Visit to a specialist builder of linear axes who sells through dealers. They need a servo gearmotor with a holding brake and absolute position feedback, to turn the belt pulleys of gantries and vertical axes. They take 2,500 a year.

**Duty.** At the output: 102 Nm continuous at standstill, 300 Nm in peaks, 900 rpm top speed. Their controllers are set for five motor turns per output turn and at most 6 arcmin of backlash. The belt pulls with 6,150 N across the middle of the shaft end. They want 15,000 hours at a mean of 400 rpm. With the power off, the drive must hold 120 Nm. At switch-on it must know its position over 500 output turns.

**Fits into.**
- Plate with a 90 H7 hole and four M8 screws on a 120 mm circle.
- Smooth shaft 32 k6 by 58 with an M12 centre thread, its tip 86 mm ahead of the mounting face.
- Behind that face at most 650 mm long, 90 mm from the shaft axis to the sides and below, and 185 mm above it, plugs aside.
- Mass up to 42 kg, because it rides on the axis.

**Supply.** 400 V inverter, 22 A continuous, 86 A for seconds; brake rectifier in the cabinet. The power plug carries three phases, earth and three brake contacts. Its hood is 35 wide and 43 high with a 3 mm stud on each side. The signal plug is M23 with 12 pins. Dealers swap drives on site, so both cables must come off without tools.

**Surroundings.** Dusty halls with oil mist and washing down, up to 40 °C; IP65 with plugs mated.

**Cost.** Works cost near 1,600 euros.

**Our shop.** Machining, grinding, gear cutting, presswork, sheet metal, winding, painting and assembly in house. Foundries, forges, extruders, moulders, heat treaters and catalogue suppliers are within reach.

---

**What the belt and the peaks ask**

Two loads size this drive. The peak of 300 Nm at the output is 300 / 5 / 0.97 = 62 Nm at the motor; the continuous 102 Nm needs 21 Nm there. The belt pulls 6,150 N at 57 mm ahead of the mounting face, which puts 350 Nm of bending into that face.

For the gearing I first try one parallel pair. A 20 mm pinion and a 100 mm wheel carry 6,000 N on a single mesh and set the motor 60 mm off the output. A motor of 75 mm radius then reaches 135 mm to the side or below, where I have 90. Moved upward instead, its connector passes 185. So the gear is a single planetary stage, in line: sun 18 teeth, three planets of 27, fixed ring of 72, module 1. One plus 72/18 gives 5. Each planet mesh carries 300 / 3 / 0.0225 / 2 = 2.2 kN over 29 mm of face. That is 77 MPa nominal, and I estimate 340 MPa at the tooth root.

Backlash comes from thinning the teeth: 0.030 mm at the sun mesh and 0.032 at the ring mesh. Half their sum, plus 0.005 of needle play, on the 22.5 mm orbit gives 5.5 arcmin. Ground flanks would make this easier, but the cost aim is against them. I hob sun and planets, case-harden them, and grind bore and shank while the part is held by its pitch circle. The ring is broached in tempered 42CrMo4 and only nitrided, so no quench pulls it out of round. It is bonded into the housing, with three 4 mm pins. It takes 240 Nm of reaction straight into that housing, so of the torque, the joint to the motor sees only the motor's 62 Nm.

The output shaft and carrier are one 42CrMo4 forging. Where the 32 mm end meets its collar, the belt bends it with 6,150 × 29 = 178 Nm, or 55 MPa before the notch effect of the 1 mm radius. Notch and peak torsion raise that to about 180 MPa, against some 400 that tempered 42CrMo4 bears in rotating bending, so the end holds. The front bearing must go in through the 90 mm pilot. With pressure points about 49 mm apart, the front bearing carries 6,150 × 108 / 49 = 13.6 kN. A deep-groove bearing of 45 bore is rated near 33 kN and would last under 1,000 hours. I take tapered rollers back to back, 33109 in front and 32009 X behind, with a ground spacer between the cones that sets the preload. I estimate 19,000 hours at 400 rpm. The gear housing is sand-cast ductile iron, because the bearing bore leaves only about 5 mm of wall in the pilot, and 7 mm round the front cup at the hollowed corners.

**A motor inside 90 mm**

The stator is 130 outside, 75 in the bore and 180 long, with 18 slots. Six rows of magnets, 3 mm thick, sit on a 67 mm laminated core under 0.25 mm of glass tape, which leaves an air gap of 0.75. At 22 A for 21 Nm, 86 A would give 82 Nm without saturation, so the 62 Nm peak has room. The rotor core is six packs, each keyed 3.33 degrees further round, which spreads one slot pitch over the length and smooths the torque. Both sets of laminations are stamped with bonding varnish; 360 of each per motor pays for progressive dies.

For the housing I weigh a finned casting against an extrusion. The extrusion wins on cost: one die gives the flutes and the four tie-bolt holes, and only the ends, bore and top need cutting. Aluminium does outgrow steel, though. The shrink fit of 0.09 mm fades by 0.0015 mm per kelvin and is gone near 80 °C, which a class F winding passes. So two lands centre the stack, and the space between them is filled with heat-conducting epoxy cured at 150 °C. As the housing cools it squeezes the epoxy. A key 8 by 7 by 22 takes the reversing torque at about 23 MPa.

The sun's 15 mm shank is pressed into the motor shaft, with a hard knurl behind it. At 62 Nm the shank sees 93 MPa of shear. A coupling would add length and play.

**Holding with the power off**

On the output shaft a brake would need 120 Nm; on the rotor 24 Nm is enough, so it goes behind the motor. Six springs press with 920 N on a disc lined on both faces: 2 × 0.35 × 920 × 0.0475 = 31 Nm, or 153 at the output. Friction may fall to 0.28 before 120 Nm is lost. The disc slides on a splined hub. The gap is 0.32 mm, set by the length of the brake ring between its two milled faces, without shims. The magnet body is cast iron, since it carries the flux. Its coil is potted in filled epoxy, which leads the heat into the walls.

The rear shield, brake ring, encoder housing, encoder cap and power elbow are die-cast in A380: thin walls and many bosses, which 2,500 a year just carries. The front shield has a neck between two flanges and is sand-cast in A356 round one core.

**Position, leads and plugs**

A single-turn encoder would lose count over 500 turns. I buy an optical one with 4,096 turns, which is 819 at the output. It rides on the shaft's tail, held against turning by a flat spring that lets it follow runout.

The phase leads from the rear winding head and the brake leads from the rear shield rise through a rubber grommet into the elbow, whose connector faces the rear to stay low. The frame is die-cast zinc, and a sheet-steel latch draws the plug's studs in by hand. The coil and the three thermistors connect through a blind-mate plug as the brake goes on, so no loose leads are trapped. The thermistor leads go on to the M23 socket. Earth has its own screw on an unpainted spot.

Three lip seals guard output, motor and encoder. O-rings close the round joints and both faces of the brake ring, gaskets the elbow. Bearings, seals, needle cages, magnets, winding wire, brake coil, encoder, connectors and fasteners are bought.

**Putting it together**

The rotor is built and balanced with the sun already in it, then pressed into the front bearing in its shield. Circlip and seal slip on over the sun. The stator goes over the rotor, then the rear shield and four long tie screws. Hub, counter plate, disc, armature, ring and magnet body follow from behind, then the encoder and its cap, then elbow and connector. The gear unit is built apart, turned into mesh and held by four nuts. Last come 0.08 litres of oil.

With the pulley off the shaft, a dealer swaps the whole drive with four screws and two plugs. The only brake leaves with it, and a vertical axis's carriage would fall, so the manual puts this first in the swap: prop or sling the carriage, then slacken the belt. The lining can be reached only after the encoder is off, and the encoder must then be aligned again. That is workshop work.

**Check against the brief**

- 102 Nm continuous: 21 × 5 × 0.97 = 102; heating at 40 °C to be tested.
- 300 Nm peak: not shown. The root's 340 MPa leaves out uneven sharing between the planets; this, the flank pressure and the steels' limits must be worked out first; to be tested.
- 900 rpm: 4,500 at the rotor; to be tested.
- Ratio 5: met.
- Backlash 6 arcmin: 5.5 calculated. Hardening distortion stays in the unground flanks, so every unit is measured; to be tested. Only 0.003 mm on the orbit is left, and an H6 planet bore can add 0.006, so gears must be paired by size, or their thinning cut, before the first batch.
- 15,000 hours under the belt: 19,000 estimated for the front bearing; to be tested. Preload and the rear bearing, which takes 7.4 kN plus the front one's thrust, are still to be worked out. At a constant 900 rpm the front bearing would last about 8,400.
- Holding 120 Nm: 153 calculated, to be tested with a bedded lining. Wear widens the gap, which has no adjustment. The widest gap the coil can lift across must be calculated before release, to set when the disc is changed. There is no hand release either: freeing an axis needs current in the coil. So the need to free someone pinned in a power cut or after a stop is missed. It takes a hold-to-run button in the cabinet that feeds the coil from a battery-backed supply, and the cabinet isn't ours. Two things must be worked out with the buyer before release: a supply that gives the brake rectifier 230 V, with 1.3 A to lift the armature and 0.3 A to hold it, and a circuit that reaches the coil alone, so that the inverter stays off after a stop. A vertical axis must be slung before the button is pressed, or its load drops; the manual says this too. The model has neither the button nor its supply.
- Position over 500 turns: met, 819.
- Plate, shaft and plug interfaces: met, with a 90 g6 pilot, 9 mm holes on 120, a 32 k6 by 58 shaft with M12 and its tip at 86, 35.6 between the cheeks for the 35 hood, and M23 with 12 pins, but a pulley that goes right up to the collar needs a chamfer of 1.2 mm or more, to clear the 1 mm radius there.
- Length 650: met, 587.
- 90 to sides and below: met, 78.
- 185 above: met, 167 with the latch at the top of its swing.
- Mass 42 kg: about 35 estimated; to be weighed.
- Inverter supply: 21 Nm at 22 A and the peak within 86 A; to be tested.
- Cables off without tools: met, by latch and M23 coupling.
- IP65: to be tested, and only with both plugs mated.
- 1,600 euros: not costed; that needs suppliers' prices. The extruded housing and the unground gear flanks serve it.

design.py (build123d, millimetres) builds the pieces and their assembly, and ends with product, the parts list, where each made piece names the folder of its shop programs. Its other words: bodies: what moves as one, the first standing still; joins: how the copies of a body hold; joints: a tree, each at 0 in the pose drawn; after: joints that move first; holds_by: the pair that keeps a setting, or hand, or load; flexible: thin and springy; stops: copies that meet at the end of a range; couples: gears, screws, belts and cables; springs: their two ends; cables: drawn only; order: each copy with the way it comes from, and how far; show: about six seconds of the product at work; stands: false if it is held, hung or bolted down; mounted: what a wall, door or bench holds; planet: wheels on a carrier; in_place: wound, tied or threaded where it sits; carries: the load of its use; yearly: how many are made in a year; spec: the ratings, loads, sizes and flows of such a product; drives: what moves each axis; tools: tool points with their payload. Part 1 of 4:

FILE: design.py
"""Planetary servo gearmotor, ratio 5, with spring-applied brake and absolute encoder."""
import math
from collections import namedtuple
from functools import cache

from build123d import *

# Coaxial pieces have z along the shaft toward the encoder and y up. A station is a distance from the mounting face.
# Turned outlines are lists of (radius, z); other outlines are lists of (x, y) or (x, y, corner radius).

Holes = namedtuple("Holes", "plane at d depth thread reamed", defaults=(0, 0))  # thread: its length; reamed: that length
PITCH = {3: 0.5, 4: 0.7, 5: 0.8, 6: 1, 8: 1.25, 10: 1, 12: 1.75}  # M10 is the oil plug's fine thread
TAP_DRILL = {3: 2.5, 4: 3.3, 5: 4.2, 6: 5, 8: 6.8, 10: 9, 12: 10.2}
POINT = 140  # angle of a carbide drill
UP = (Align.CENTER, Align.CENTER, Align.MIN)


def polar(r, angle):
    return r * math.cos(math.radians(angle)), r * math.sin(math.radians(angle))


def circle_of(r, count, start=0):
    return [polar(r, start + 360 * k / count) for k in range(count)]


def corners(x, y):
    return [(x, y), (-x, y), (-x, -y), (x, -y)]


def lean(height, angle):
    return abs(height) * math.tan(math.radians(angle))


def drill_size(holes):
    return TAP_DRILL[holes.d] if holes.thread else round(holes.d - (0.5 if holes.d > 8 else 0.2), 1) if holes.reamed else holes.d


def rear_face(z):
    return Plane.XY.offset(z)


def front_face(z):
    return Plane((0, 0, z), (1, 0, 0), (0, 0, -1))


def top_face(y, z):
    return Plane((0, y, z), (1, 0, 0), (0, 1, 0))


# ---------------------------------------------------------------- stations
AXIS_Z = 78
SHIELD_AT, STATOR_AT, REAR_AT, RING_AT, MAGNET_AT, ENCODER_AT, CAP_AT = 104, 158, 421, 444, 465, 508, 551.5
SAND_STOCK, DIE_STOCK = 2.5, 0.5
SAND_DRAFT, DIE_DRAFT, CORE_DRAFT = 1.2, 1, 2
EDGE_BREAK, CAST_EDGE_R, TIP_R = 0.3, 1, 0.4  # chamfer of cut edges that a hand meets; rounds of the cast flanges and of the extrusion's sharp tips
CORD, CORD_GROOVE, CORD_DEPTH, SEAL_RING_T = 2, 2.65, 1.55, 1  # O-rings, their grooves, and the copper rings under screws that pass a seal

# ---------------------------------------------------------------- gearing
MODULE, SUN_TEETH, PLANET_TEETH, RING_TEETH, PLANETS = 1, 18, 27, 72, 3
RATIO = 1 + RING_TEETH / SUN_TEETH
# Off each tooth, for under 6 arcmin of backlash at the output, the needles' play included
SUN_THINNING, PLANET_THINNING, RING_THINNING = 0.012, 0.018, 0.014
ORBIT = MODULE * (SUN_TEETH + PLANET_TEETH) / 2
GEARS_AT, THRUST_D, THRUST_T, THRUST_SUNK, PLANET_PLAY = 65, 20, 1, 0.5, 0.2  # each thrust washer lies in a recess of its planet
PLANET_BORE, PIN_D, PIN_L, PIN_PRESS, CAGES = 18.005, 14, 46, 0.03, (15, 13)  # 18 H6, for two needle cages side by side
PLANET_W, PLANET_TIP, RECESS_R = sum(CAGES) + 2 * THRUST_SUNK, MODULE * (PLANET_TEETH + 2) / 2, THRUST_D / 2 + 0.1
PLANET_OUTSIDE = [(PLANET_TIP - 0.4, 0), (PLANET_TIP, 0.4), (PLANET_TIP, PLANET_W - 0.4), (PLANET_TIP - 0.4, PLANET_W)]
PLANET_MOUTH = [(RECESS_R + 0.1, 0), (RECESS_R, 0.1), (RECESS_R, THRUST_SUNK), (PLANET_BORE / 2 + 0.2, THRUST_SUNK), (PLANET_BORE / 2, THRUST_SUNK + 0.2)]
PIN_R = PIN_D / 2
PIN_OUTSIDE = [(PIN_R - 0.8, 0), (PIN_R, 2), (PIN_R, PIN_L - 0.5), (PIN_R - 0.5, PIN_L)]
RING_D, RING_W, RING_PLAY = 90, 30, 0.02  # it slides in, and is bonded and pinned
RING_R, RING_TIP, RING_FILLET = (RING_D - RING_PLAY) / 2, MODULE * (RING_TEETH - 2) / 2, 0.3 * MODULE
RING_OUTSIDE = [(RING_R - 0.8, 0), (RING_R, 1.5), (RING_R, RING_W - 0.5), (RING_R - 0.5, RING_W)]
RING_PINS, RING_PIN_D, RING_PIN_L = circle_of(41.2, 3, 0), 4, 40
RING_HOLES = Holes(rear_face(RING_W), RING_PINS, RING_PIN_D, RING_W + 0.5)
# The sun's ground shank centres it and carries the torque; the hard knurl on its thinner end cuts into a bore of its own
SUN_AT, SUN_W, SUN_L, SHANK_D, SHANK_PRESS, SHANK_END, KNURL_D, KNURL_PRESS = 65.5, 30, 67, 15, 0.04, 58, 13, 0.02
SUN_TIP, SHANK_R, KNURL_R = MODULE * (SUN_TEETH + 2) / 2, (SHANK_D + SHANK_PRESS) / 2, (KNURL_D + KNURL_PRESS) / 2
SUN_OUTSIDE = [(SUN_TIP - 0.6, 0), (SUN_TIP, 0.6), (SUN_TIP, SUN_W - 0.5), (SHANK_R, SUN_W + 2, 4), (SHANK_R, SHANK_END), (KNURL_R, SHANK_END + 1),
               (KNURL_R, SUN_L - 1.5), (KNURL_R - 0.5, SUN_L)]

# ---------------------------------------------------------------- output shaft with carrier
SHAFT_END, COLLAR_AT, SHAFT_D, COLLAR_D = -86, -28, 32.01, 40  # 32 k6 x 58
SHAFT_FILLET = 1  # the shaft end runs into its collar in this radius, which is ground with the seat
Taper = namedtuple("Taper", "d width cup_width")
TAPER_BORE, FRONT_TAPER, REAR_TAPER = 45, Taper(80, 26, 20.5), Taper(75, 20, 15.5)  # bearings 33109 and 32009 X, back to back
FRONT_TAPER_AT, CHEEK_AT, CARRIER_END, CARRIER_D = -5, 55, 103, 68
FRONT_CUP_AT, REAR_CUP_AT, ABUTMENT_D = FRONT_TAPER_AT + FRONT_TAPER.width, CHEEK_AT - REAR_TAPER.width, 69  # the cups' backs, and the bore of the shoulder between them
SPACER_D, SPACER_BORE, SPACER_L = 52, 45.1, REAR_CUP_AT - FRONT_CUP_AT  # between the cones, ground to give the preload
SPACER_OUTSIDE = [(SPACER_D / 2 - 0.3, 0), (SPACER_D / 2, 0.3), (SPACER_D / 2, SPACER_L - 0.3), (SPACER_D / 2 - 0.3, SPACER_L)]
NUT_W, NUT_PITCH, THREAD_AT, RELIEF = 10, 1.5, -17.5, (21.3, -6.5, -3.5)  # slotted nut KM9; relief: radius, from, to
TAB_T, TAB_SLOT_W, TAB_SLOT_FLOOR, TAB_SLOT_END = 1.25, 7, 20.1, -4.5  # for the tab washer MB9
JOURNAL_R = TAPER_BORE / 2 + 0.01  # m5
OUTPUT_OUTSIDE = [(SHAFT_D / 2 - 1, SHAFT_END), (SHAFT_D / 2, SHAFT_END + 1), (SHAFT_D / 2, COLLAR_AT, SHAFT_FILLET), (COLLAR_D / 2 - 0.6, COLLAR_AT),
                  (COLLAR_D / 2, COLLAR_AT + 1.5), (COLLAR_D / 2, THREAD_AT), (21.4, THREAD_AT), (TAPER_BORE / 2, THREAD_AT + 1.1),
                  (TAPER_BORE / 2, RELIEF[1]), (JOURNAL_R, RELIEF[2]), (JOURNAL_R, CHEEK_AT), (CARRIER_D / 2 - 1, CHEEK_AT), (CARRIER_D / 2, CHEEK_AT + 1),
                  (CARRIER_D / 2, CARRIER_END - 1), (CARRIER_D / 2 - 1, CARRIER_END)]
WINDOW_W, WINDOW_L, WINDOW_R, WINDOW_FLOOR = 35, sum(CAGES) + 2 * THRUST_T + PLANET_PLAY, 5, 4
CAGES_AT = GEARS_AT + THRUST_T + PLANET_PLAY / 2
PIN_OIL_Z = CAGES_AT + CAGES[0] - (CARRIER_END - PIN_L)  # the oil comes out between the two cages
PIN_OIL_WAY = Holes(rear_face(PIN_L), [(0, 0)], 4, PIN_L - PIN_OIL_Z + 1.5)
PIN_OIL_HOLE = Holes(top_face(PIN_R, PIN_OIL_Z), [(0, 0)], 2, PIN_R - 1)
SUN_WAY = Holes(rear_face(CARRIER_END), [(0, 0)], 22, 40)
PIN_HOLES = Holes(rear_face(CARRIER_END), circle_of(ORBIT, PLANETS), PIN_D - PIN_PRESS, PIN_L, reamed=PIN_L - 0.7)  # the pins stop on the floor
END_THREAD = Holes(front_face(SHAFT_END), [(0, 0)], 12, 35, 28)  # DIN 332 centre thread

# ---------------------------------------------------------------- gear housing
PILOT_D, PILOT_L, PILOT_FIT_L, FLANGE_T, FLANGE_PCD = 89.98, 26, 8, 12, 120  # pilot 90 g6
JOINT_FLANGE_AT, STUD_XY, STUD_L, SEAL_D, SEAL_W = 93, 48.5, 30, FRONT_TAPER.d, 7
MOUNT_FLANGE = [(52, 0), (50.5, 51.5, 4), (0, 51.5)]  # one quarter; the sides lean in from the parting
JOINT_FLANGE = [(58.5, 0), (57, 51, 1.5), (52, 57, 1.5), (0, 57)]
BODY_FRONT = [(51.6, 0), (51.2, 9, 1.5), (48, 11, 1.5), (47.3, 26, 2), (36.5, 29, 8), (23, 44.5, 6), (22, 51.2, 1.5), (0, 51.2)]
BODY_REAR = [(58.2, 0), (57.8, 9, 1.5), (53.3, 11, 1.5), (52.5, 28, 2), (43.5, 31.5, 8), (23, 50.5, 6), (22, 56.8, 1.5), (0, 56.8)]
BLEND = [(1.08, -0.5), (1.03, 1.3), (0.985, 5.5)]  # growth of the body's section, distance from the flange
PILOT_OUTSIDE = [(44, -PILOT_L), (44.75, 0.75 - PILOT_L), (44.75, -PILOT_FIT_L - 0.5), (PILOT_D / 2, -PILOT_FIT_L), (PILOT_D / 2, 0)]
SEAL_AT, FRONT_SEAT_R, REAR_SEAT_R = 1 - PILOT_L, FRONT_TAPER.d / 2 - 0.01, REAR_TAPER.d / 2 - 0.01  # the cups' seats are N7
BEARING_BORE = [(SEAL_D / 2 + 0.4, -PILOT_L), (FRONT_SEAT_R, SEAL_AT), (FRONT_SEAT_R, FRONT_CUP_AT), (ABUTMENT_D / 2, FRONT_CUP_AT), (ABUTMENT_D / 2, REAR_CUP_AT)]
RING_SEAT = [(RING_D / 2 + 0.6, SHIELD_AT), (RING_D / 2, SHIELD_AT - 1.6), (RING_D / 2, GEARS_AT), (REAR_SEAT_R + 0.6, GEARS_AT), (REAR_SEAT_R, GEARS_AT - 0.6),
             (REAR_SEAT_R, REAR_CUP_AT), (ABUTMENT_D / 2 - 1, REAR_CUP_AT)]
MOUNT_HOLES = Holes(front_face(0), circle_of(FLANGE_PCD / 2, 4, 45), 9, FLANGE_T + 1)
STUD_HOLES = Holes(rear_face(SHIELD_AT), corners(STUD_XY, STUD_XY), 8, 17, 14)
STUD_EXIT = JOINT_FLANGE_AT - lean(JOINT_FLANGE[-1][1] + 1 - STUD_XY, SAND_DRAFT)  # where their threads come out of the flange's drafted back
HOUSING_PIN_HOLES = Holes(rear_face(GEARS_AT), RING_PINS, RING_PIN_D, RING_PIN_L - RING_W + 0.5)
SEAT_CUTTER_D, SEAT_CUTTER_W, SEAT_Z = 63, 4, 10.5  # back-faced seats of bolts and nuts
MOUNT_SEATS, NUT_SEATS = circle_of(52 + SEAT_CUTTER_D / 2, 4, 45), circle_of(59.5 + SEAT_CUTTER_D / 2, 4, 45)

# ---------------------------------------------------------------- front shield and stator housing
MOTOR_FLAT, MOTOR_CORNER_R, RIB_R, TOP_Y, TOP_HALF = 67, 86.5, 75, 74.5, 47
SHIELD_L, PLATE_AT, NECK_R, NECK_RIB = STATOR_AT - SHIELD_AT, 35, 47, 14
STACK_AT, STACK_L, LAMINATION_T = 168, 180, 0.5
STACK_END, TAIL_L = STACK_AT + STACK_L, STACK_AT - STATOR_AT - 0.5  # the shield's tail shuts the stack in against its shoulder
STATOR_D, SPIGOT_L, SPIGOT_PLAY, GEAR_SPIGOT_L, GEAR_SPIGOT_PLAY = 130, 8, 0.06, 8.8, 0.02  # the gear's spigot is finish-turned to H6/g5
BALL_BORE, BALL_D, BALL_W, FRONT_BALL_AT = 25, 52, 15, 126  # bearing 6205
MOTOR_SEAL_D, MOTOR_SEAL_W, MOTOR_SEAL_AT, HEAD_ROOM_R, HEAD_ROOM_AT, BALL_SHOULDER_R = 55, 8, 107, 60, 43, 23
GEAR_SPIGOT_R, SPIGOT_R = (RING_D - GEAR_SPIGOT_PLAY) / 2, (STATOR_D - SPIGOT_PLAY) / 2
BALL_Z, SEAL_Z = FRONT_BALL_AT - SHIELD_AT, MOTOR_SEAL_AT - SHIELD_AT + MOTOR_SEAL_W
SHIELD_NOSE = [(GEAR_SPIGOT_R - 0.6, -GEAR_SPIGOT_L), (GEAR_SPIGOT_R, 0.8 - GEAR_SPIGOT_L), (GEAR_SPIGOT_R, 0)]
# The bearing's seat opens toward the gear, so that it is turned in one chucking with the spigot, which centres the sun
SHIELD_FRONT_BORE = [(36.5, -GEAR_SPIGOT_L), (36, 0.5 - GEAR_SPIGOT_L), (36, 1), (MOTOR_SEAL_D / 2 + 0.4, 1), (MOTOR_SEAL_D / 2, 2), (MOTOR_SEAL_D / 2, SEAL_Z),
                     (BALL_D / 2 + 0.4, SEAL_Z), (BALL_D / 2 - 0.01, SEAL_Z + 1), (BALL_D / 2 - 0.01, BALL_Z + BALL_W), (BALL_SHOULDER_R, BALL_Z + BALL_W), (BALL_SHOULDER_R, HEAD_ROOM_AT)]
SHIELD_TAIL = [(SPIGOT_R - 0.6, SHIELD_L + TAIL_L), (SPIGOT_R, SHIELD_L + TAIL_L - 0.8), (SPIGOT_R, SHIELD_L)]
SHIELD_REAR_BORE = [(HEAD_ROOM_R + 0.5, SHIELD_L + TAIL_L), (HEAD_ROOM_R, SHIELD_L + TAIL_L - 0.5), (HEAD_ROOM_R, HEAD_ROOM_AT), (BALL_SHOULDER_R - 1, HEAD_ROOM_AT)]
NOSE_GROOVE, TAIL_GROOVE = -5.7, SHIELD_L + 2.6
BALL_CLIP_T, BALL_GROOVE_W, BALL_GROOVE_R = 2, 2.15, 27.5  # DIN 472
TIES, TIE_L = circle_of(76, 4, 45), 280
SHIELD_STUD_HOLES = Holes(front_face(0), corners(STUD_XY, STUD_XY), 9, SEAT_Z + 2)
SHIELD_TIE_HOLES = Holes(rear_face(SHIELD_L), TIES, 6, 15.5, 13)
PLUG_Z, PLUG_Y, OIL_Y = 14, 53, 32.5
PLUG_SEAT = Holes(top_face(JOINT_FLANGE[-1][1], PLUG_Z), [(0, 0)], 16, JOINT_FLANGE[-1][1] - PLUG_Y)
PLUG_HOLE = Holes(top_face(PLUG_Y, PLUG_Z), [(0, 0)], 10, PLUG_Y - OIL_Y + 1, 10)
OIL_WAY = Holes(front_face(1), [(0, -OIL_Y)], 5, PLUG_Z - 1)
HOUSING_L, EXTRUDED_BORE, TIE_HOLE_D = REAR_AT - STATOR_AT, 128.6, 9
FLUTE_STEP, FLUTES, FLUTE_R, FLUTE_DEPTH = 7, 8, 4.9, 2.3  # on both sides; underneath too
GROOVE_FIRST, GROOVE_STEP, GROOVES, GROOVE_R = 36, 4.15, 5, 1.5
FLUTE_PLACES = [polar(RIB_R + FLUTE_R - FLUTE_DEPTH, side + FLUTE_STEP * (k - (FLUTES - 1) / 2)) for side in (0, 180, 270) for k in range(FLUTES)]
GROOVE_ROW = [way * (GROOVE_FIRST + 1 + k * GROOVE_STEP) for way in (-1, 1) for k in range(GROOVES)]
GROOVE_PLACES = [(way * (MOTOR_FLAT + 0.2), y) for way in (-1, 1) for y in GROOVE_ROW] + [(x, 0.8 - MOTOR_FLAT) for x in GROOVE_ROW]
FLUTING = [(FLUTE_R, FLUTE_PLACES), (GROOVE_R, GROOVE_PLACES)]
TIPS = corners(MOTOR_FLAT, GROOVE_ROW[-1] + GROOVE_R)  # where the sides' last grooves run out into the round corners
STATOR_SEAT = [(STATOR_D / 2 + 0.6, 0), (STATOR_D / 2, 1.6), (STATOR_D / 2, STACK_END - STATOR_AT), (EXTRUDED_BORE / 2 - 0.5, STACK_END - STATOR_AT)]
REAR_SEAT = [(STATOR_D / 2 + 0.6, HOUSING_L), (STATOR_D / 2, HOUSING_L - 1.6), (STATOR_D / 2, HOUSING_L - 9), (EXTRUDED_BORE / 2 - 0.5, HOUSING_L - 9)]
ELBOW_AT, ELBOW_SCREW = 388.5, 23.5
LEAD_SLOT_AT, LEAD_SLOT = 395.5, (32, 21, 6)  # across, along, corner radius
EARTH_AT, PLATE_MIDDLE = 377, 177
GROMMET_L, GROMMET_FLANGE, PHASE_D, BRAKE_LEAD_D, PHASE_ROW, BRAKE_ROW = 6, (1, 1.5), 4, 1.7, -4, 5  # flange: overhang, height; rows: from the slot's middle
ELBOW_THREADS = Holes(top_face(TOP_Y, ELBOW_AT - STATOR_AT), corners(ELBOW_SCREW, ELBOW_SCREW), 4, 11, 9.5)
EARTH_SEAT = Holes(top_face(TOP_Y, EARTH_AT - STATOR_AT), [(0, 0)], 10, 0.3)  # kept free of paint
EARTH_Y = TOP_Y - EARTH_SEAT.depth
EARTH_THREAD = Holes(top_face(EARTH_Y, EARTH_AT - STATOR_AT), [(0, 0)], 4, 13, 11.5)

# ---------------------------------------------------------------- stator and rotor
# The housing is shrunk on at 150 C and centres the stack on two lands. Between them lies a heat-conducting class F epoxy, which is cured at that heat,
# so that the housing squeezes it at every working temperature. A key, bedded in the same epoxy, takes the reversing torque
SLOTS, STATOR_BORE, STATOR_PRESS, LAND_L, BOND_DEPTH = 18, 75, 0.09, 15, 0.15
BOND_SEAT = [(STATOR_D / 2 + more, s - STATOR_AT) for more, s in (
    (0, STACK_AT + LAND_L), (BOND_DEPTH, STACK_AT + LAND_L + 1), (BOND_DEPTH, STACK_END - LAND_L - 1), (0, STACK_END - LAND_L))]
STATOR_KEY_W, STATOR_KEY_H, STATOR_KEY_L, STATOR_KEY_AT, NOTCH_FLOOR = 8, 7, 22, 179.5, 62  # DIN 6885, under the rating plate
SLOT = [(37, 1.25), (38.5, 1.25), (39.8, 3.4, 0.5), (54, 5.9, 1.5)]  # one side, from the mouth outward
HEAD_L, HEAD_INNER, HEAD_OUTER = 17, 39.5, 57  # 3 or more from earthed metal
POLES, PACKS, CORE_D, CORE_BORE, CORE_PLAY = 6, 6, 67, 35, 0.02  # six packs of laminations slide over one key, and are bonded to the shaft
PACK_L, SKEW_STEP, CORE_RIB, CORE_HOLE_D, CORE_HOLE_R = STACK_L / PACKS, 360 / SLOTS / PACKS, (3.9, 1.5), 11, 25.5
CORE_KEY_W, CORE_KEY_L, CORE_KEY_DEPTH, CORE_KEYWAY_TO = 5, STACK_L - 2, 3, 19.8
CORE_KEYWAYS = [360 / POLES * (k + 0.5) + SKEW_STEP * (k - (PACKS - 1) / 2) for k in range(PACKS)]  # each pack sits on another one, which gives the skew
BALANCE_D, BALANCE_T = 54, 5  # a ring at each end of the stack, drilled as the rotor needs for grade G2.5
BALANCE_OUTSIDE = [(BALANCE_D / 2 - 0.5, 0), (BALANCE_D / 2, 0.5), (BALANCE_D / 2, BALANCE_T - 0.5), (BALANCE_D / 2 - 0.5, BALANCE_T)]
MAGNET_T, MAGNET_ARC, TAPE_T = 3, 53, 0.25  # leaves an air gap of 0.75
ROTOR_AT, REAR_BALL_AT, HUB_AT, HUB_L, HUB_BORE, TRACK_D, TAIL_AT, ROTOR_END, TAIL_D = 106, 424, 443, 20, 20, 18, 514, 534, 12
BALL_SEAT_R, CORE_SEAT_R, HUB_SEAT_R, TAIL_R = BALL_BORE / 2 + 0.005, (CORE_BORE - CORE_PLAY) / 2, HUB_BORE / 2 - 0.015, TAIL_D / 2 - 0.015
CORE_SEAT_AT, CORE_SEAT_END = STACK_AT - BALANCE_T, STACK_END + BALANCE_T + 1
CLIP_T, CLIP_GROOVE_W = 1.2, 1.3  # DIN 471
OIL_TRACK_D, OIL_TRACK_END = 24.95, FRONT_BALL_AT - CLIP_GROOVE_W  # the oil seal's track, 25 h11: the front bearing slides over it with the sun pressed in
ROTOR_OUTSIDE = [(r, s - ROTOR_AT) for r, s in [
    (OIL_TRACK_D / 2 - 0.5, ROTOR_AT), (OIL_TRACK_D / 2, ROTOR_AT + 1), (OIL_TRACK_D / 2, OIL_TRACK_END),
    (BALL_SEAT_R, FRONT_BALL_AT), (BALL_SEAT_R, FRONT_BALL_AT + BALL_W), (15.5, FRONT_BALL_AT + BALL_W), (15.5, CORE_SEAT_AT - 9.5),
    (20, CORE_SEAT_AT - 5), (20, CORE_SEAT_AT), (CORE_SEAT_R, CORE_SEAT_AT), (CORE_SEAT_R, CORE_SEAT_END), (15.5, CORE_SEAT_END + 5),
    (15.5, REAR_BALL_AT), (BALL_SEAT_R, REAR_BALL_AT), (BALL_SEAT_R, HUB_AT - 1), (BALL_SEAT_R - 0.4, HUB_AT), (HUB_SEAT_R, HUB_AT),
    (HUB_SEAT_R, HUB_AT + HUB_L + 3.5), (TRACK_D / 2, HUB_AT + HUB_L + 5.5), (TRACK_D / 2, TAIL_AT - 6), (TAIL_R, TAIL_AT), (TAIL_R, ROTOR_END - 0.5), (TAIL_R - 0.5, ROTOR_END)]]
CLIP_GROOVES = [(11.95, OIL_TRACK_END - ROTOR_AT), (9.5, HUB_AT + HUB_L - ROTOR_AT)]
KEY_W, KEY_L, KEY_DEPTH, KEYWAY_TO, KEY_PRESS = 6, 16, 3.5, 12.8, 0.02  # DIN 6885, seats P9
HUB_KEY_AT, CORE_KEY_AT = HUB_AT + HUB_L / 2, STACK_AT + STACK_L / 2
HUB_KEY_SEAT, CORE_KEY_SEAT = [(floor, at - ROTOR_AT - (length - width) / 2, at - ROTOR_AT + (length - width) / 2, width - KEY_PRESS) for floor, at, length, width in (
    (HUB_BORE / 2 - KEY_DEPTH, HUB_KEY_AT, KEY_L, KEY_W), (CORE_BORE / 2 - CORE_KEY_DEPTH, CORE_KEY_AT, CORE_KEY_L, CORE_KEY_W))]
SHANK_DEPTH = SUN_AT + SHANK_END - ROTOR_AT
SHANK_SEAT = [(SHANK_D / 2 + 0.4, 0), (SHANK_D / 2, 1), (SHANK_D / 2, SHANK_DEPTH), (KNURL_D / 2 - 0.5, SHANK_DEPTH + 1.5)]  # its cone stops the sun
KNURL_HOLE = Holes(front_face(0), [(0, 0)], KNURL_D, 29, reamed=27.5)
TAIL_THREAD = Holes(rear_face(ROTOR_END - ROTOR_AT), [(0, 0)], 4, 15, 12.5)

# ---------------------------------------------------------------- rear shield, brake ring and magnet body
REAR_OUTLINE = dict(flat=70, top=74.5, corner=93, bulge=78, block=(22, 86.5), ledge=(28, 78))
# A cord in each face of the brake ring runs outside the tie bolts and inside the brake's screws; the room within follows it
SEAL_PATH, SEAL_BEND, SEAL_SCREW_R, SEAL_LAND = dict(flat=65, top=69.5, corner=88, bulge=75.2, block=(19.2, 83.7)), 4, 5.2, 2.2
THIN_CORD, THIN_GROOVE, THIN_DEPTH = 1.5, 1.984, 1.15
REAR_L, RING_L, REAR_PARTING, WEB, DRUM_R, BALL_HUB_R, CENTRE_R = RING_AT - REAR_AT, MAGNET_AT - RING_AT, 10, 3.5, 60, 31, 21
NOTCH_W, NOTCH_R, BLOCK_NOSE_R = 7, 88.5, 6
LIP_L, LIP_T, LIP_START, LIP_STEP, LIP_R, LIP_PLAY = 9.3, 2.9, (36, 47), (57, 7), 8, 0.3  # step: up to this y, the lip has that length
TIE_SEAT_Z, SPRING_FLOOR, BOSS_R = 6, 19.5, 5.5
REAR_NOSE = [(SPIGOT_R - 0.6, -SPIGOT_L), (SPIGOT_R, 0.8 - SPIGOT_L), (SPIGOT_R, 0)]
REAR_GROOVE, REAR_HUB_AT = -5.25, 2
REAR_BORE = [(BALL_D / 2 + 0.5, REAR_HUB_AT), (BALL_D / 2 + 0.015, REAR_HUB_AT + 0.8), (BALL_D / 2 + 0.015, SPRING_FLOOR), (CENTRE_R, SPRING_FLOOR), (CENTRE_R, REAR_L + 1)]
BRAKE_SCREWS = [(47, 66), (-47, 66), (-42, -61.5), (42, -61.5)]
SLEEVES = circle_of(62, 4, 20)
REAR_TIE_HOLES = Holes(rear_face(TIE_SEAT_Z), TIES, 6.6, TIE_SEAT_Z + 1)
REAR_BRAKE_THREADS = Holes(rear_face(REAR_L), BRAKE_SCREWS, 6, 18, 15.5)
REAR_SLEEVE_THREADS = Holes(rear_face(REAR_L), SLEEVES, 5, 12, 10)
LEAD_WINDOW = (16, 46, 70, 6)  # width, from y, to y, floor z
DOWELS, DOWEL_D, DOWEL_L, DOWEL_BOSS_R = circle_of(70.8, 2), 3, 28, 3.9  # they line up rear shield, brake ring and magnet body
REAR_DOWEL_HOLES, RING_DOWEL_HOLES = Holes(rear_face(REAR_L), DOWELS, DOWEL_D, 4), Holes(rear_face(RING_L), DOWELS, DOWEL_D, RING_L + 1)
MAGNET_DOWEL_HOLES = Holes(front_face(0), DOWELS, DOWEL_D, 3.5)
CHANNEL_CORES, CORNER_CORES = ([(-x, y), (x, y)] for x, y in ((23.7, 76.6), (53.8, 70)))  # blind, in the thick places
RING_SCREW_HOLES = Holes(rear_face(RING_L), BRAKE_SCREWS, 6.6, RING_L + 1)
MAGNET_L, MAGNET_R, MAGNET_EDGE, MAGNET_FLANGE_T, MAGNET_BLOCK_L = ENCODER_AT - MAGNET_AT, 62.5, 4, 6, 17
MAGNET_LUGS = [(135, 10, [(70.5, 0), (69.5, 33), (67, 35), (58, 36)]), (135, 6, [(64.5, 0), (63.5, 41), (56, 42)]), (165, 9, [(69, 0), (68, 21), (60, 27)]),
               (218, 6, [(81, 0), (80.5, 7), (60, 36)])]
COIL_GROOVE, COIL_DEPTH, COIL, COIL_L = (36.5, 55), 28, (41, 53), 21
POTTING_AT, POTTING_WAY = 5, 5  # the resin's level under the pole face, and how far outward the thermistors' way through it runs over the coil
COIL_SLOT = (11.2, 50, 70, 7)  # width, from y, to y, depth
CHANNEL = (14, 66, 81, 9)  # half width, from y, to y, depth
# The brake plugs itself in as it goes on: the socket is screwed to the rear shield, and the plug is potted in the channel
JACK_Y, JACK_SIZE, JACK_NOSE, JACK_SEAT, JACK_MOUTH, JACK_FLANGE_T = 75.5, (17, 9), (12.8, 5), 7, 29, 2  # seat and mouth, from the shield's face
JACK_POCKET = (13.2, 9.4, 11)  # the plug's seat, milled in the channel's floor: between centres, width, depth
JACK_THREADS = Holes(rear_face(JACK_SEAT), [(way * 12.5, JACK_Y) for way in (-1, 1)], 3, 5.6, 4.8)
SPRINGS, SPRING_D, SPRING_WIRE, SPRING_COILS, SPRING_L, SPRING_FREE = circle_of(28.5, 6), 11, 1.8, 9, 26, 36
EAR_SCREWS = [polar(55, way + side * 16.875) for way in (90, 270) for side in (-1, 1)]
FACE_GROOVE_R, THERMISTOR_Y, SHAFT_WAY_R = 48, 40.5, 20.5
MAGNET_BORE = [(CENTRE_R + 0.5, MAGNET_L), (CENTRE_R, MAGNET_L - 0.5), (CENTRE_R, MAGNET_L - 8), (SHAFT_WAY_R, MAGNET_L - 8), (SHAFT_WAY_R, 0.5), (SHAFT_WAY_R + 0.5, 0)]
MAGNET_SCREW_HOLES = Holes(rear_face(MAGNET_FLANGE_T - 0.5), BRAKE_SCREWS, 6.6, MAGNET_FLANGE_T + 1)
MAGNET_SCREW_SEATS = Holes(rear_face(MAGNET_FLANGE_T), BRAKE_SCREWS, 11, 0.5)
MAGNET_EAR_THREADS = Holes(rear_face(MAGNET_L), EAR_SCREWS, 4, 10.5, 9)
THERMISTOR_WAY = Holes(rear_face(MAGNET_L), [(0, THERMISTOR_Y)], 5, MAGNET_L - COIL_DEPTH + 1)

# ---------------------------------------------------------------- brake stack
PLATE_D, PLATE_BORE, PLATE_LOBE_R, COUNTER_T, ARMATURE_T, ARMATURE_BORE = 130, 74, 8, 4.5, 7.5, 42
BRAKE_GAP = 0.32  # +-0.06: ring and lining are each faced on both sides to +-0.02, and the two plates are ground to +-0.01
LINED_T = RING_L - COUNTER_T - ARMATURE_T - BRAKE_GAP
DISC_D, DISC_T, LINING_D, LINING_BORE, DISC_HOLES, DISC_HOLE_D = 106, 4.76, 110, 80, circle_of(46, 8), 7  # the lining is moulded round the disc's rim and through its holes
LINING_T = (LINED_T - DISC_T) / 2
DISC_AT, ARMATURE_AT = RING_AT + COUNTER_T + LINING_T, RING_AT + COUNTER_T + LINED_T
SPRING_POCKETS = Holes(front_face(0), SPRINGS, SPRING_D + 0.6, SPRING_L - BRAKE_GAP)
SLEEVE_D, SLEEVE_L, SLEEVE_FLOOR, SLEEVE_BORES, SLEEVE_PLAY = 12, 15.5, 7.5, (5.5, 9), 0.6
SLEEVE_OUTSIDE = [(SLEEVE_D / 2 - 0.3, 0), (SLEEVE_D / 2, 0.3), (SLEEVE_D / 2, SLEEVE_L - 0.5), (SLEEVE_D / 2 - 0.5, SLEEVE_L)]
SPLINE_MODULE, SPLINE_TEETH, SPLINE_THINNING = 1.5, 24, 0.06
HUB_TIP = SPLINE_MODULE * (SPLINE_TEETH + 2) / 2
HUB_OUTSIDE = [(HUB_TIP - 0.8, 0), (HUB_TIP, 0.8), (HUB_TIP, HUB_L - 0.8), (HUB_TIP - 0.8, HUB_L)]

# ---------------------------------------------------------------- encoder housing and cap
CAN_L, CAN_R, CAN_BORE_R, CAN_BAND, CAN_FLUTES, CAN_FLUTE_R, CAN_FLUTE_DEPTH, CAN_DRAFT = CAP_AT - ENCODER_AT, 52.8, 46, 6, 32, 5.6, 2.5, 0.8
EAR_HALF, EAR_R, EAR_T = 22, 60.5, 7
CAN_PILOT_L, CAN_OPENING_R, CAN_SPIGOT_R, CAN_SPIGOT_L = 6, 12, 48.5, 2.5
DUST_SEAL_D, DUST_SEAL_W, DUST_SEAL_FLOOR = 30, 7, 1.3  # keeps the brake's dust from the encoder
DUST_SEAT = [(DUST_SEAL_D / 2 + 0.4, -CAN_PILOT_L), (DUST_SEAL_D / 2, 0.8 - CAN_PILOT_L), (DUST_SEAL_D / 2, DUST_SEAL_FLOOR), (CAN_OPENING_R, DUST_SEAL_FLOOR), (CAN_OPENING_R, WEB + 1)]
CAN_NOSE = [(CENTRE_R - 0.5, -CAN_PILOT_L), (CENTRE_R - 0.02, 0.5 - CAN_PILOT_L), (CENTRE_R - 0.02, 0)]
CAN_TAIL = [(CAN_SPIGOT_R - 0.4, CAN_L + CAN_SPIGOT_L), (CAN_SPIGOT_R, CAN_L + CAN_SPIGOT_L - 0.4), (CAN_SPIGOT_R, CAN_L)]
SOCKET_ANGLE, SOCKET_Z, SOCKET_PAD, SOCKET_PAD_HALF, SOCKET_HOLE_STEP = 135, 29.4, 51, 14, 22.6  # M23 socket with a 28 flange
SOCKET_FACE = Plane((*polar(SOCKET_PAD, SOCKET_ANGLE), SOCKET_Z), (0, 0, 1), (*polar(1, SOCKET_ANGLE), 0))
SOCKET_HOLE = Holes(SOCKET_FACE, [(0, 0)], 20, 9)
SOCKET_THREADS = Holes(SOCKET_FACE, corners(SOCKET_HOLE_STEP / 2, SOCKET_HOLE_STEP / 2)[1::2], 3, 5.1, 4.3)  # blind, as they lie outside the O-ring
CAP_SCREWS, CAP_BOSS_R = circle_of(42.2, 4, 22.5), 4.2
LEAF_SCREWS, LEAF_Z, LEAF_T = circle_of(39, 2), 9, 0.3
EAR_HOLES = Holes(front_face(0), EAR_SCREWS, 4.5, EAR_T + 1)
EAR_SEATS = Holes(rear_face(EAR_T), EAR_SCREWS, 7.6, 3.8)
CAN_CAP_THREADS = Holes(rear_face(CAN_L + CAN_SPIGOT_L), CAP_SCREWS, 4, 15, 13)
CAN_LEAF_THREADS = Holes(front_face(0), LEAF_SCREWS, 3, LEAF_Z + 3, LEAF_Z + 1.5)
CAN_LEAD_HOLE = Holes(front_face(0), [(0, -THERMISTOR_Y)], 7, WEB + 1)  # the thermistors' plug passes it
SENSOR_LEAD_D, SENSOR_LANES, SENSOR_PLUG, SENSOR_PLUG_AT = 1.2, (0.8, -0.8), (12, 5, 4), (-15, 30)
CAP_L, CAP_BAND, CAP_WALL, CAP_SECTOR, CAP_SECTOR_H = 31.5, 4.5, 3, (120, 158), 4
CAP_RELIEF = 0.3  # the screws' bosses stop short of the housing, so that the cap seats on its rim alone
CAP_HOLES = Holes(rear_face(CAP_L), CAP_SCREWS, 4.5, CAP_L)
ENCODER_D, ENCODER_L, ENCODER_SCREWS = 58, 39, circle_of(22, 2, 90)
# The torque spring is a gimbal: a plate with two links along y to the housing and two along x to the encoder, so that it gives every way but round
LEAF_HALF, LEAF_BORE, LEAF_PAD_R, LEAF_FOOT, LINK_W, LINK_L, LINK_GAP = (26.4, 31), 26, 3.5, (43, 7), 1.2, 17, 2  # foot: to x, half width

# ---------------------------------------------------------------- power connector; the elbow has x toward the rear and z up
GASKET_T, GASKET_GAP = 1, 0.8  # the elbow's rim and the frame's pads stop on metal at that gap
ELBOW_GASKET, FRAME_PAD_R, LOCK_WASHER_T = (51, 54, 18), 2.7, 0.5
ELBOW_BASE, ELBOW_BASE_T, ELBOW_BOSS = (62, 60, 4), 5, (4.1, 7)  # length, width, corner; boss: radius, height
# Sections of the elbow: height, front x, rear x, half width, corner radius
ELBOW_ROWS = [(4, -23.8, 22.6, 25.3, 17), (25, -23.3, 22, 24.7, 16.5), (41, -19.5, 21.6, 24.2, 16), (55, -13.3, 21.2, 23.6, 15), (66, -7, 20.9, 23, 13.5)]
ELBOW_EDGE = 5
ELBOW_WALL, MOUTH_X, MOUTH_Z, NECK_HALF, NECK_BOTTOM, NECK_TOP = 3, 30, 42.7, 18.8, 17.6, 65.6
MOUTH_STEPS = [(2.8, 70.5), (7.2, 67.3)]  # length, height: the lip, and the metal round the blind threads
MOUTH_OPENING, GASKET_OPENING = (30, 38, 7), (30, 36, 8)
FRAME_SCREWS = corners(14.5, 21.5)
MOUTH_FACE = Plane((MOUTH_X, 0, MOUTH_Z), (0, 1, 0), (1, 0, 0))
ELBOW_HOLES = Holes(rear_face(ELBOW_BOSS[1]), corners(ELBOW_SCREW, ELBOW_SCREW), 4.5, ELBOW_BOSS[1] + 2)
MOUTH_THREADS = Holes(MOUTH_FACE, FRAME_SCREWS, 3, 6.4, 5.6)
ELBOW_Z = TOP_Y + GASKET_GAP
FRAME_AT, FRAME_Y = ELBOW_AT + MOUTH_X + GASKET_GAP, ELBOW_Z + MOUTH_Z
FRAME_HALF, FRAME_L, INSERT_L, FRAME_PARTING, FRAME_BOSS = (19.5, 24.5), 27, 34, 14, [(4.9, 8), (4.6, 0)]  # the boss's two steps: radius, to z
FRAME_ROOM = [(17.2, 0), (17.2, 11.5, 2), (7, 21.2, 2), (0, 21.2)]  # one quarter
FRAME_MOUTH = [(16, 0), (16, 11, 2), (6.3, 19.7, 2), (0, 19.7)]
POWER_PINS, BRAKE_PINS = [(-8, 1), (0, 1), (8, 1), (0, 11)], [(-5, -11), (0, -11), (5, -11)]  # U, V, W and earth; the coil's three taps
CHEEK_X, FRAME_RIB = (17.8, 21, 22.4), (23.7, -2, 3, 27)  # cheek: inner face, outer face of its ear, outer face below the ledge; rib: x, from y, to y, to z
PIVOT_Z, PIVOT_Y, PIVOT_D = 39.3, 18.7, 3
LEDGE, LEDGE_SLOPE = 7, 27  # the cheek's sloping ledge, which stops the latch both ways: distance from the pivot, angle
BOSS_CORNER, SCREW_ROOM, CHEEK_NOTCH = (12, 18.5), (11, 17.5), (17.7, 34.5)  # the corners are open from x, y; notch: floor y, to z
FRAME_HOLES = Holes(rear_face(FRAME_PARTING), FRAME_SCREWS, 3.4, FRAME_PARTING + 2)
LATCH_T, LATCH_BEND_R, LATCH_HALF, LATCH_TILT, LATCH_BRIDGE, LATCH_OPEN, LATCH_SHUT = 1.52, 2.3, 21.3, 27, 10, -25, 6
# The cable's plug has a hood 35 wide and 43 high, which goes between the cheeks, and a stud of 3 mm on each side. Mated, the studs stand behind the cheeks,
# at z 50 and y 8.9 of the frame. The hook's flank draws them in, passes its dead centre and stops 8 degrees on, so that a pull on the cable shuts it harder
FLANK, DEAD_CENTRE = 15.9, -71.5  # distance from the pivot, and direction in the latch


def beside(distance, direction, along, radius=None):
    """A corner on a line that passes the origin at a distance, so far clockwise from its nearest point."""
    (x, y), (dx, dy) = polar(distance, direction), polar(along, direction - 90)
    return (x + dx, y + dy, radius) if radius else (x + dx, y + dy)


LEDGE_ENDS = [(PIVOT_Z + z, PIVOT_Y + y) for z, y in (beside(LEDGE, -90 - LEDGE_SLOPE, along) for along in (-9, 8.5))]
CHEEK = [(FRAME_PARTING, -14.8), (31, -13.8, 4), (44.5, -6, 8), (48, 1, 8), *LEDGE_ENDS, (FRAME_PARTING, 16.8)]  # (z, y)
CHEEK_EAR = [(FRAME_PARTING, 0), (43.8, 0), (43.8, 23.2, 4.4), (FRAME_PARTING, 24)]
# The latch has its origin on the pivot, x along the bridge toward the rear and z square to it; its hook plate as (x, z)
LATCH_FROM, LATCH_TO = -4, 8
SHUT_HEEL, OPEN_HEEL = (angle - LATCH_TILT - 90 - LEDGE_SLOPE for angle in (LATCH_SHUT, LATCH_OPEN))  # the directions of the two edges that meet the ledge
HOOK = [(LATCH_TO, 6.5), (11.3, -2.6, 8), (12.6, -16.5, 4.5), beside(FLANK + 4.4, DEAD_CENTRE, 1.2, 1.4), beside(FLANK + 1.3, DEAD_CENTRE, 2.2, 0.8),
        beside(FLANK, DEAD_CENTRE, 0.8, 2), beside(FLANK, DEAD_CENTRE, -3.9, 1.5), beside(FLANK - 3.6, DEAD_CENTRE, -3.9, 1.5),
        beside(LEDGE, SHUT_HEEL, -9.5, 1), beside(LEDGE, SHUT_HEEL, -2.5), beside(LEDGE, OPEN_HEEL, 2.5), beside(LEDGE, OPEN_HEEL, 5.5, 1.5), (LATCH_FROM, 6.5)]
GRIP_HALF, GRIP_CORNER, GRIP_BENDS, GRIP_L = 19, 2.5, [(0.8, 72, LATCH_BEND_R), (4, -35, 6)], 5  # bends: straight before it, angle, inner radius


# ================================================================ sketches and features
def outline(points, plane=Plane.XY):
    clockwise = sum(a[0] * b[1] - a[1] * b[0] for a, b in zip(points, points[1:] + points[:1])) < 0
    with BuildSketch(plane) as sketch:
        Polygon(*[p[:2] for p in points][::-1 if clockwise else 1], align=None)
        for x, y, radius in (p for p in points if len(p) > 2):
            fillet(sketch.vertices().sort_by_distance((x, y, 0))[0], radius)
    return sketch.sketch


def quartered(quarter):
    """The whole outline from its first quarter, which runs from the x axis to the y axis."""
    half = quarter[:-1] + [(-p[0], *p[1:]) for p in quarter[-2::-1]]
    whole = half + [(p[0], -p[1], *p[2:]) for p in half[-2:0:-1]]
    return [p for p in whole if p[1] != 0 or quarter[0][0] != quarter[1][0]]


def turn(points, mode=Mode.ADD):
    revolve(outline(points, Plane.XZ), Axis.Z, mode=mode)


def to_radius(points, r):
    """Closes a turned outline against the radius r."""
    return [(r, points[0][1]), *points, (r, points[-1][1])]


def ring(r0, r1, z0, z1, mode=Mode.ADD):
    turn([(r0, z0), (r1, z0), (r1, z1), (r0, z1)], mode)


def face_off(points, beyond):
    """Turns a spigot and the face round it, and clears all that lies beyond them toward z = beyond."""
    turn([(0, beyond), (0, points[0][1]), *points, (120, points[-1][1]), (120, beyond)], Mode.SUBTRACT)


def bore(r, length, edge=0.5):
    turn(to_radius([(r + edge, 0), (r, edge), (r, length - edge), (r + edge, length)], 0), Mode.SUBTRACT)


def rim(part, z):
    """The outer edge of the largest face that lies at z."""
    return part.faces().filter_by(Plane.XY).filter_by_position(Axis.Z, z - 0.01, z + 0.01).sort_by(SortBy.AREA)[-1].outer_wire()


def break_rims(part, *levels):
    chamfer([edge for z in levels for edge in rim(part, z).edges()], EDGE_BREAK)


def seat_faces(part):
    return part.faces().filter_by(Plane.XY).filter_by_position(Axis.Z, SEAT_Z - 0.01, SEAT_Z + 0.01)

def break_seats(part):
    # Where the back-faced seats run out of their flange. The cutter stops short of each seat's step
    edges = [edge for face in seat_faces(part) for edge in face.outer_wire().edges()]
    chamfer([edge for edge in edges if edge.geom_type == GeomType.LINE or edge.radius < SEAT_CUTTER_D / 4], EDGE_BREAK)


def drill(holes, flat=False):
    """Drilled, tapped or reamed holes; a thread stands at its major diameter."""
    r = drill_size(holes) / 2
    full = holes.thread or holes.reamed
    shape = [(0, 1), (holes.d / 2, 1), *([(holes.d / 2, -full), (r, -full)] if full else []), (r, -holes.depth), (0, -holes.depth - (0 if flat else r / math.tan(math.radians(POINT / 2))))]
    tool = Solid.revolve(outline(shape, Plane.XZ).face(), 360, Axis.Z)
    add([tool.moved(holes.plane.location * Pos(x, y)) for x, y in holes.at], mode=Mode.SUBTRACT)


def key_seat(floor, z0, z1, width):
    """A slot along a shaft's +x side, with round ends about z0 and z1."""
    with BuildSketch(Plane((floor, 0, (z0 + z1) / 2), (0, 0, 1), (1, 0, 0))) as sketch:
        SlotCenterToCenter(z1 - z0, width)
    extrude(sketch.sketch, 6, mode=Mode.SUBTRACT)


def drafted(sketch, z0, z1, angle):
    """The sketch, lying at z0, drawn to z1; it narrows on the way by the angle."""
    solid = Solid.extrude_taper(sketch.face(), (0, 0, abs(z1 - z0)), angle)
    return (solid if z1 > z0 else solid.mirror(Plane.XY)).translate((0, 0, z0))


def post(at, r, z0, z1, angle):
    """A round boss of radius r at z0 that narrows toward z1."""
    return Solid.make_cone(r, r - lean(z1 - z0, angle), abs(z1 - z0), Plane((*at, z0), z_dir=(0, 0, z1 - z0)))


def wall_boss(at, r, z0, z1, angle):
    """A boss like post, which runs on outward into the wall."""
    with BuildSketch() as sketch:
        SlotCenterPoint((1.2 * at[0], 1.2 * at[1]), at, 2 * r)
    return drafted(sketch.sketch, z0, z1, angle)


def disc(r):
    with BuildSketch() as sketch:
        Circle(r)
    return sketch.sketch


def oblong(x0, x1, y0, y1, r=0):
    return outline([(x, y, r) if r else (x, y) for x, y in ((x0, y0), (x1, y0), (x1, y1), (x0, y1))])


def flank(module, teeth, thinning, r0, r1, count=6):
    """Points (radius, angle from the tooth's middle) on a 20 degree involute from r0 out to r1."""
    pitch = module * teeth / 2
    base = pitch * math.cos(math.radians(20))
    unrolled = lambda r: math.sqrt(max((r / base) ** 2 - 1, 0))
    half = lambda t: math.degrees((math.pi * module / 2 - thinning) / 2 / pitch + unrolled(pitch) - math.atan(unrolled(pitch)) - t + math.atan(t))
    t0, t1 = max(unrolled(r0), 0.06), unrolled(r1)
    return [(base * math.hypot(1, t), half(t)) for t in (t0 + (t1 - t0) * k / (count - 1) for k in range(count))]


def toothed(module, teeth, thinning, addendum=1.0, dedendum=1.25):
    """A gear's outline with a tooth on +x. With addendum and dedendum swapped it is the hole of an inner gear."""
    root, tip, step = module * (teeth / 2 - dedendum), module * (teeth / 2 + addendum), 360 / teeth
    side = flank(module, teeth, thinning, root, tip)
    with BuildSketch() as sketch:
        with BuildLine():
            for a in (k * step for k in range(teeth)):
                for way in (-1, 1):
                    Spline(*[polar(r, a + way * half) for r, half in side])
                    if side[0][0] > root + 0.01:
                        Line(polar(root, a + way * side[0][1]), polar(side[0][0], a + way * side[0][1]))
                ThreePointArc(polar(tip, a - side[-1][1]), polar(tip, a), polar(tip, a + side[-1][1]))
                ThreePointArc(polar(root, a + side[0][1]), polar(root, a + step / 2), polar(root, a + step - side[0][1]))
        make_face()
    return sketch.sketch


# ================================================================ gear unit
def parted_flange(sketch, z0, z1, rounded=0):
    """A flange of a casting that is parted at y = 0: z0 to z1 at its top, and thicker toward the parting. rounded: -1 or 1, the way of a face that stays as cast."""
    high = sketch.bounding_box().max.Y + 1
    more = lean(high, SAND_DRAFT)
    with BuildPart() as part:
        extrude(Plane.XY.offset(z0 - 3) * sketch, z1 - z0 + 6, dir=(0, 0, 1))
        extrude(outline([(-high, z0), (0, z0 - more), (high, z0), (high, z1), (0, z1 + more), (-high, z1)], Plane.YZ), 100, both=True, mode=Mode.INTERSECT)
        if rounded:
            split(bisect_by=Plane.XZ, keep=Keep.BOTTOM)
            back = part.faces().filter_by(lambda face: rounded * face.normal_at().Z > 0.9)
            fillet(back.edges().filter_by(lambda edge: edge.center().Y > 0.01), CAST_EDGE_R)
            mirror(about=Plane.XZ)
    return part.part


def blend(body, flange, z, way):
    """The cove in which the ribbed body runs into a flange whose face lies at z."""
    with BuildPart() as part:
        loft([outline([(grow * p[0], grow * p[1], *p[2:]) for p in quartered(body)], rear_face(z + way * along)) for grow, along in BLEND], ruled=True)
        extrude(rear_face(z) * outline([(0.99 * p[0], 0.99 * p[1], *p[2:]) for p in quartered(flange)]), 10, both=True, mode=Mode.INTERSECT)
    return part.part


@cache
def gear_housing_casting():
    with BuildPart() as part:
        loft([outline(quartered(BODY_FRONT), rear_face(FLANGE_T - 2)), outline(quartered(BODY_REAR), rear_face(JOINT_FLANGE_AT + 2))], ruled=True)
        add(parted_flange(outline(quartered(MOUNT_FLANGE)), -2, FLANGE_T, rounded=1))
        add(parted_flange(outline(quartered(JOINT_FLANGE)), JOINT_FLANGE_AT, SHIELD_AT + 2, rounded=-1))
        add([blend(BODY_FRONT, MOUNT_FLANGE, FLANGE_T, 1), blend(BODY_REAR, JOINT_FLANGE, JOINT_FLANGE_AT, -1)])
        add(parted_flange(disc(PILOT_D / 2 + 2), -PILOT_L - 2, 1))
    return part.part


def make_gear_housing():
    with BuildPart() as part:
        add(gear_housing_casting())
        face_off(PILOT_OUTSIDE, -40)
        ring(0, 120, SHIELD_AT, SHIELD_AT + 10, Mode.SUBTRACT)
        turn(to_radius(BEARING_BORE, 0), Mode.SUBTRACT)
        turn(to_radius(RING_SEAT, 0), Mode.SUBTRACT)
        with Locations(*[(*at, SEAT_Z) for at in MOUNT_SEATS]):
            Cylinder(SEAT_CUTTER_D / 2, SEAT_CUTTER_W, align=UP, mode=Mode.SUBTRACT)
        for holes in (MOUNT_HOLES, STUD_HOLES, HOUSING_PIN_HOLES):
            drill(holes)
        add([post(at, STUD_HOLES.d / 2 + EDGE_BREAK + 1, STUD_EXIT - 1, STUD_EXIT + 1, 45) for at in STUD_HOLES.at], mode=Mode.SUBTRACT)
        break_rims(part, 0, SHIELD_AT)
        break_seats(part)
    return part.part


def make_output_shaft():
    with BuildPart() as part:
        turn(to_radius(OUTPUT_OUTSIDE, 0))
        ring(RELIEF[0], 30, *RELIEF[1:], Mode.SUBTRACT)
        key_seat(TAB_SLOT_FLOOR, THREAD_AT, TAB_SLOT_END, TAB_SLOT_W)
        for k in range(PLANETS):
            with BuildSketch(Plane((*polar(WINDOW_FLOOR, 360 * k / PLANETS), GEARS_AT + WINDOW_L / 2), (0, 0, 1), (*polar(1, 360 * k / PLANETS), 0))):
                RectangleRounded(WINDOW_L, WINDOW_W, WINDOW_R)
            extrude(amount=CARRIER_D / 2, mode=Mode.SUBTRACT)
        drill(SUN_WAY)
        drill(PIN_HOLES, flat=True)
        drill(END_THREAD)
    return part.part


def make_sun():
    with BuildPart() as part:
        turn(to_radius(SUN_OUTSIDE, 0))
        extrude(toothed(MODULE, SUN_TEETH, SUN_THINNING, addendum=1.05), SUN_L, mode=Mode.INTERSECT)
    return part.part


def make_planet():
    with BuildPart() as part:
        turn(to_radius(PLANET_OUTSIDE, 0))
        extrude(toothed(MODULE, PLANET_TEETH, PLANET_THINNING, addendum=1.05), PLANET_W, mode=Mode.INTERSECT)
        turn(to_radius(PLANET_MOUTH + [(r, PLANET_W - z) for r, z in PLANET_MOUTH[::-1]], 0), Mode.SUBTRACT)
    return part.part


def make_planet_pin():
    with BuildPart() as part:
        turn(to_radius(PIN_OUTSIDE, 0))
        drill(PIN_OIL_WAY)
        drill(PIN_OIL_HOLE)
    return part.part


def make_cone_spacer():
    with BuildPart() as part:
        turn(to_radius(SPACER_OUTSIDE, 0))
        bore(SPACER_BORE / 2, SPACER_L, 0.3)
    return part.part


def ring_bore_section(thinning):
    """The ring gear's toothed hole, rounded at the roots of its teeth."""
    with BuildSketch() as sketch:
        add(toothed(MODULE, RING_TEETH, -thinning, 1.25, 1.05))
        fillet(sketch.vertices().group_by(SortBy.DISTANCE)[-1], RING_FILLET)
    return sketch.sketch


def make_ring_gear():
    # Cut in tempered steel and nitrided, with no second quench, so that it stays round
    with BuildPart() as part:
        turn(to_radius(RING_OUTSIDE, 0))
        extrude(ring_bore_section(RING_THINNING), RING_W, mode=Mode.SUBTRACT)
        bore(RING_TIP, RING_W)
        drill(RING_HOLES)
    return part.part


# ================================================================ motor
def motor_square(bulge, slope=0.0):
    """The motor's square with round corners and bulging sides; slope is the draft of its flanks, as a loss of width."""
    with BuildSketch() as sketch:
        Polygon(*quartered([(MOTOR_FLAT + 2 * slope, 0), (MOTOR_FLAT - slope, MOTOR_FLAT - 1), (0, MOTOR_FLAT - 1)]), align=None)
        Circle(MOTOR_CORNER_R, mode=Mode.INTERSECT)
        Circle(bulge)
    return sketch.sketch


@cache
def front_shield_casting():
    top, side = JOINT_FLANGE[-1][1] - 0.3, JOINT_FLANGE[0][0] - 0.3
    with BuildPart() as part:
        with BuildSketch(rear_face(SEAT_Z - 2)):
            Circle(NECK_R)
            add(outline(quartered([(NECK_RIB + 1.2, 0), (NECK_RIB, top, 1.5), (0, top)])))
            add(outline(quartered([(side, 0), (side - 0.5, NECK_RIB, 1.5), (0, NECK_RIB)])))
        extrude(amount=PLATE_AT - SEAT_Z + 4)
        turn([(0, SEAT_Z), (NECK_R + 4, SEAT_Z), (NECK_R + 4, FLANGE_T), (NECK_R - 0.1, FLANGE_T + 0.6, 3), (NECK_R - 0.1, PLATE_AT - 0.6, 3), (NECK_R + 4, PLATE_AT + 1), (0, PLATE_AT + 1)])
        add(parted_flange(outline(quartered(JOINT_FLANGE)), -2, FLANGE_T, rounded=1))
        add(parted_flange(motor_square(TOP_Y, 0.5), PLATE_AT + 0.5, SHIELD_L + 1.5, rounded=-1))
        add(parted_flange(disc(GEAR_SPIGOT_R + 2), -GEAR_SPIGOT_L - 2, 1))
        add(parted_flange(disc(SPIGOT_R + 2), SHIELD_L, SHIELD_L + TAIL_L + 2))
    return part.part


def make_front_shield():
    with BuildPart() as part:
        add(front_shield_casting())
        face_off(SHIELD_NOSE, -20)
        face_off(SHIELD_TAIL, SHIELD_L + 20)
        turn(to_radius(SHIELD_FRONT_BORE, 0), Mode.SUBTRACT)
        turn(to_radius(SHIELD_REAR_BORE, 0), Mode.SUBTRACT)
        ring(RING_D / 2 - CORD_DEPTH, 50, NOSE_GROOVE, NOSE_GROOVE + CORD_GROOVE, Mode.SUBTRACT)
        ring(STATOR_D / 2 - CORD_DEPTH, 70, TAIL_GROOVE, TAIL_GROOVE + CORD_GROOVE, Mode.SUBTRACT)
        ring(0, BALL_GROOVE_R, BALL_Z - BALL_GROOVE_W, BALL_Z, Mode.SUBTRACT)
        with Locations(*[(*at, SEAT_Z) for at in NUT_SEATS]):
            Cylinder(SEAT_CUTTER_D / 2, SEAT_CUTTER_W, align=UP, mode=Mode.SUBTRACT)
        drill(PLUG_SEAT, flat=True)
        for holes in (SHIELD_STUD_HOLES, SHIELD_TIE_HOLES, PLUG_HOLE, OIL_WAY):
            drill(holes)
        break_rims(part, 0, SHIELD_L)
        break_seats(part)
    return part.part


def housing_wall():
    """The extrusion's section without its flutes."""
    with BuildSketch() as sketch:
        add(motor_square(RIB_R))
        with Locations((0, TOP_Y)):
            Rectangle(2 * TOP_HALF, 10, align=(Align.CENTER, Align.MIN), mode=Mode.SUBTRACT)
        add(oblong(-TOP_HALF, TOP_HALF, 50, TOP_Y, 1))
        Circle(EXTRUDED_BORE / 2, mode=Mode.SUBTRACT)
        with Locations(*TIES):
            Circle(TIE_HOLE_D / 2, mode=Mode.SUBTRACT)
    return sketch.sketch


def housing_section():
    with BuildSketch() as sketch:
        add(housing_wall())
        for r, places in FLUTING:
            with Locations(*places):
                Circle(r, mode=Mode.SUBTRACT)
        fillet([sketch.vertices().sort_by_distance((x, y, 0))[0] for x, y in TIPS], TIP_R)
    return sketch.sketch
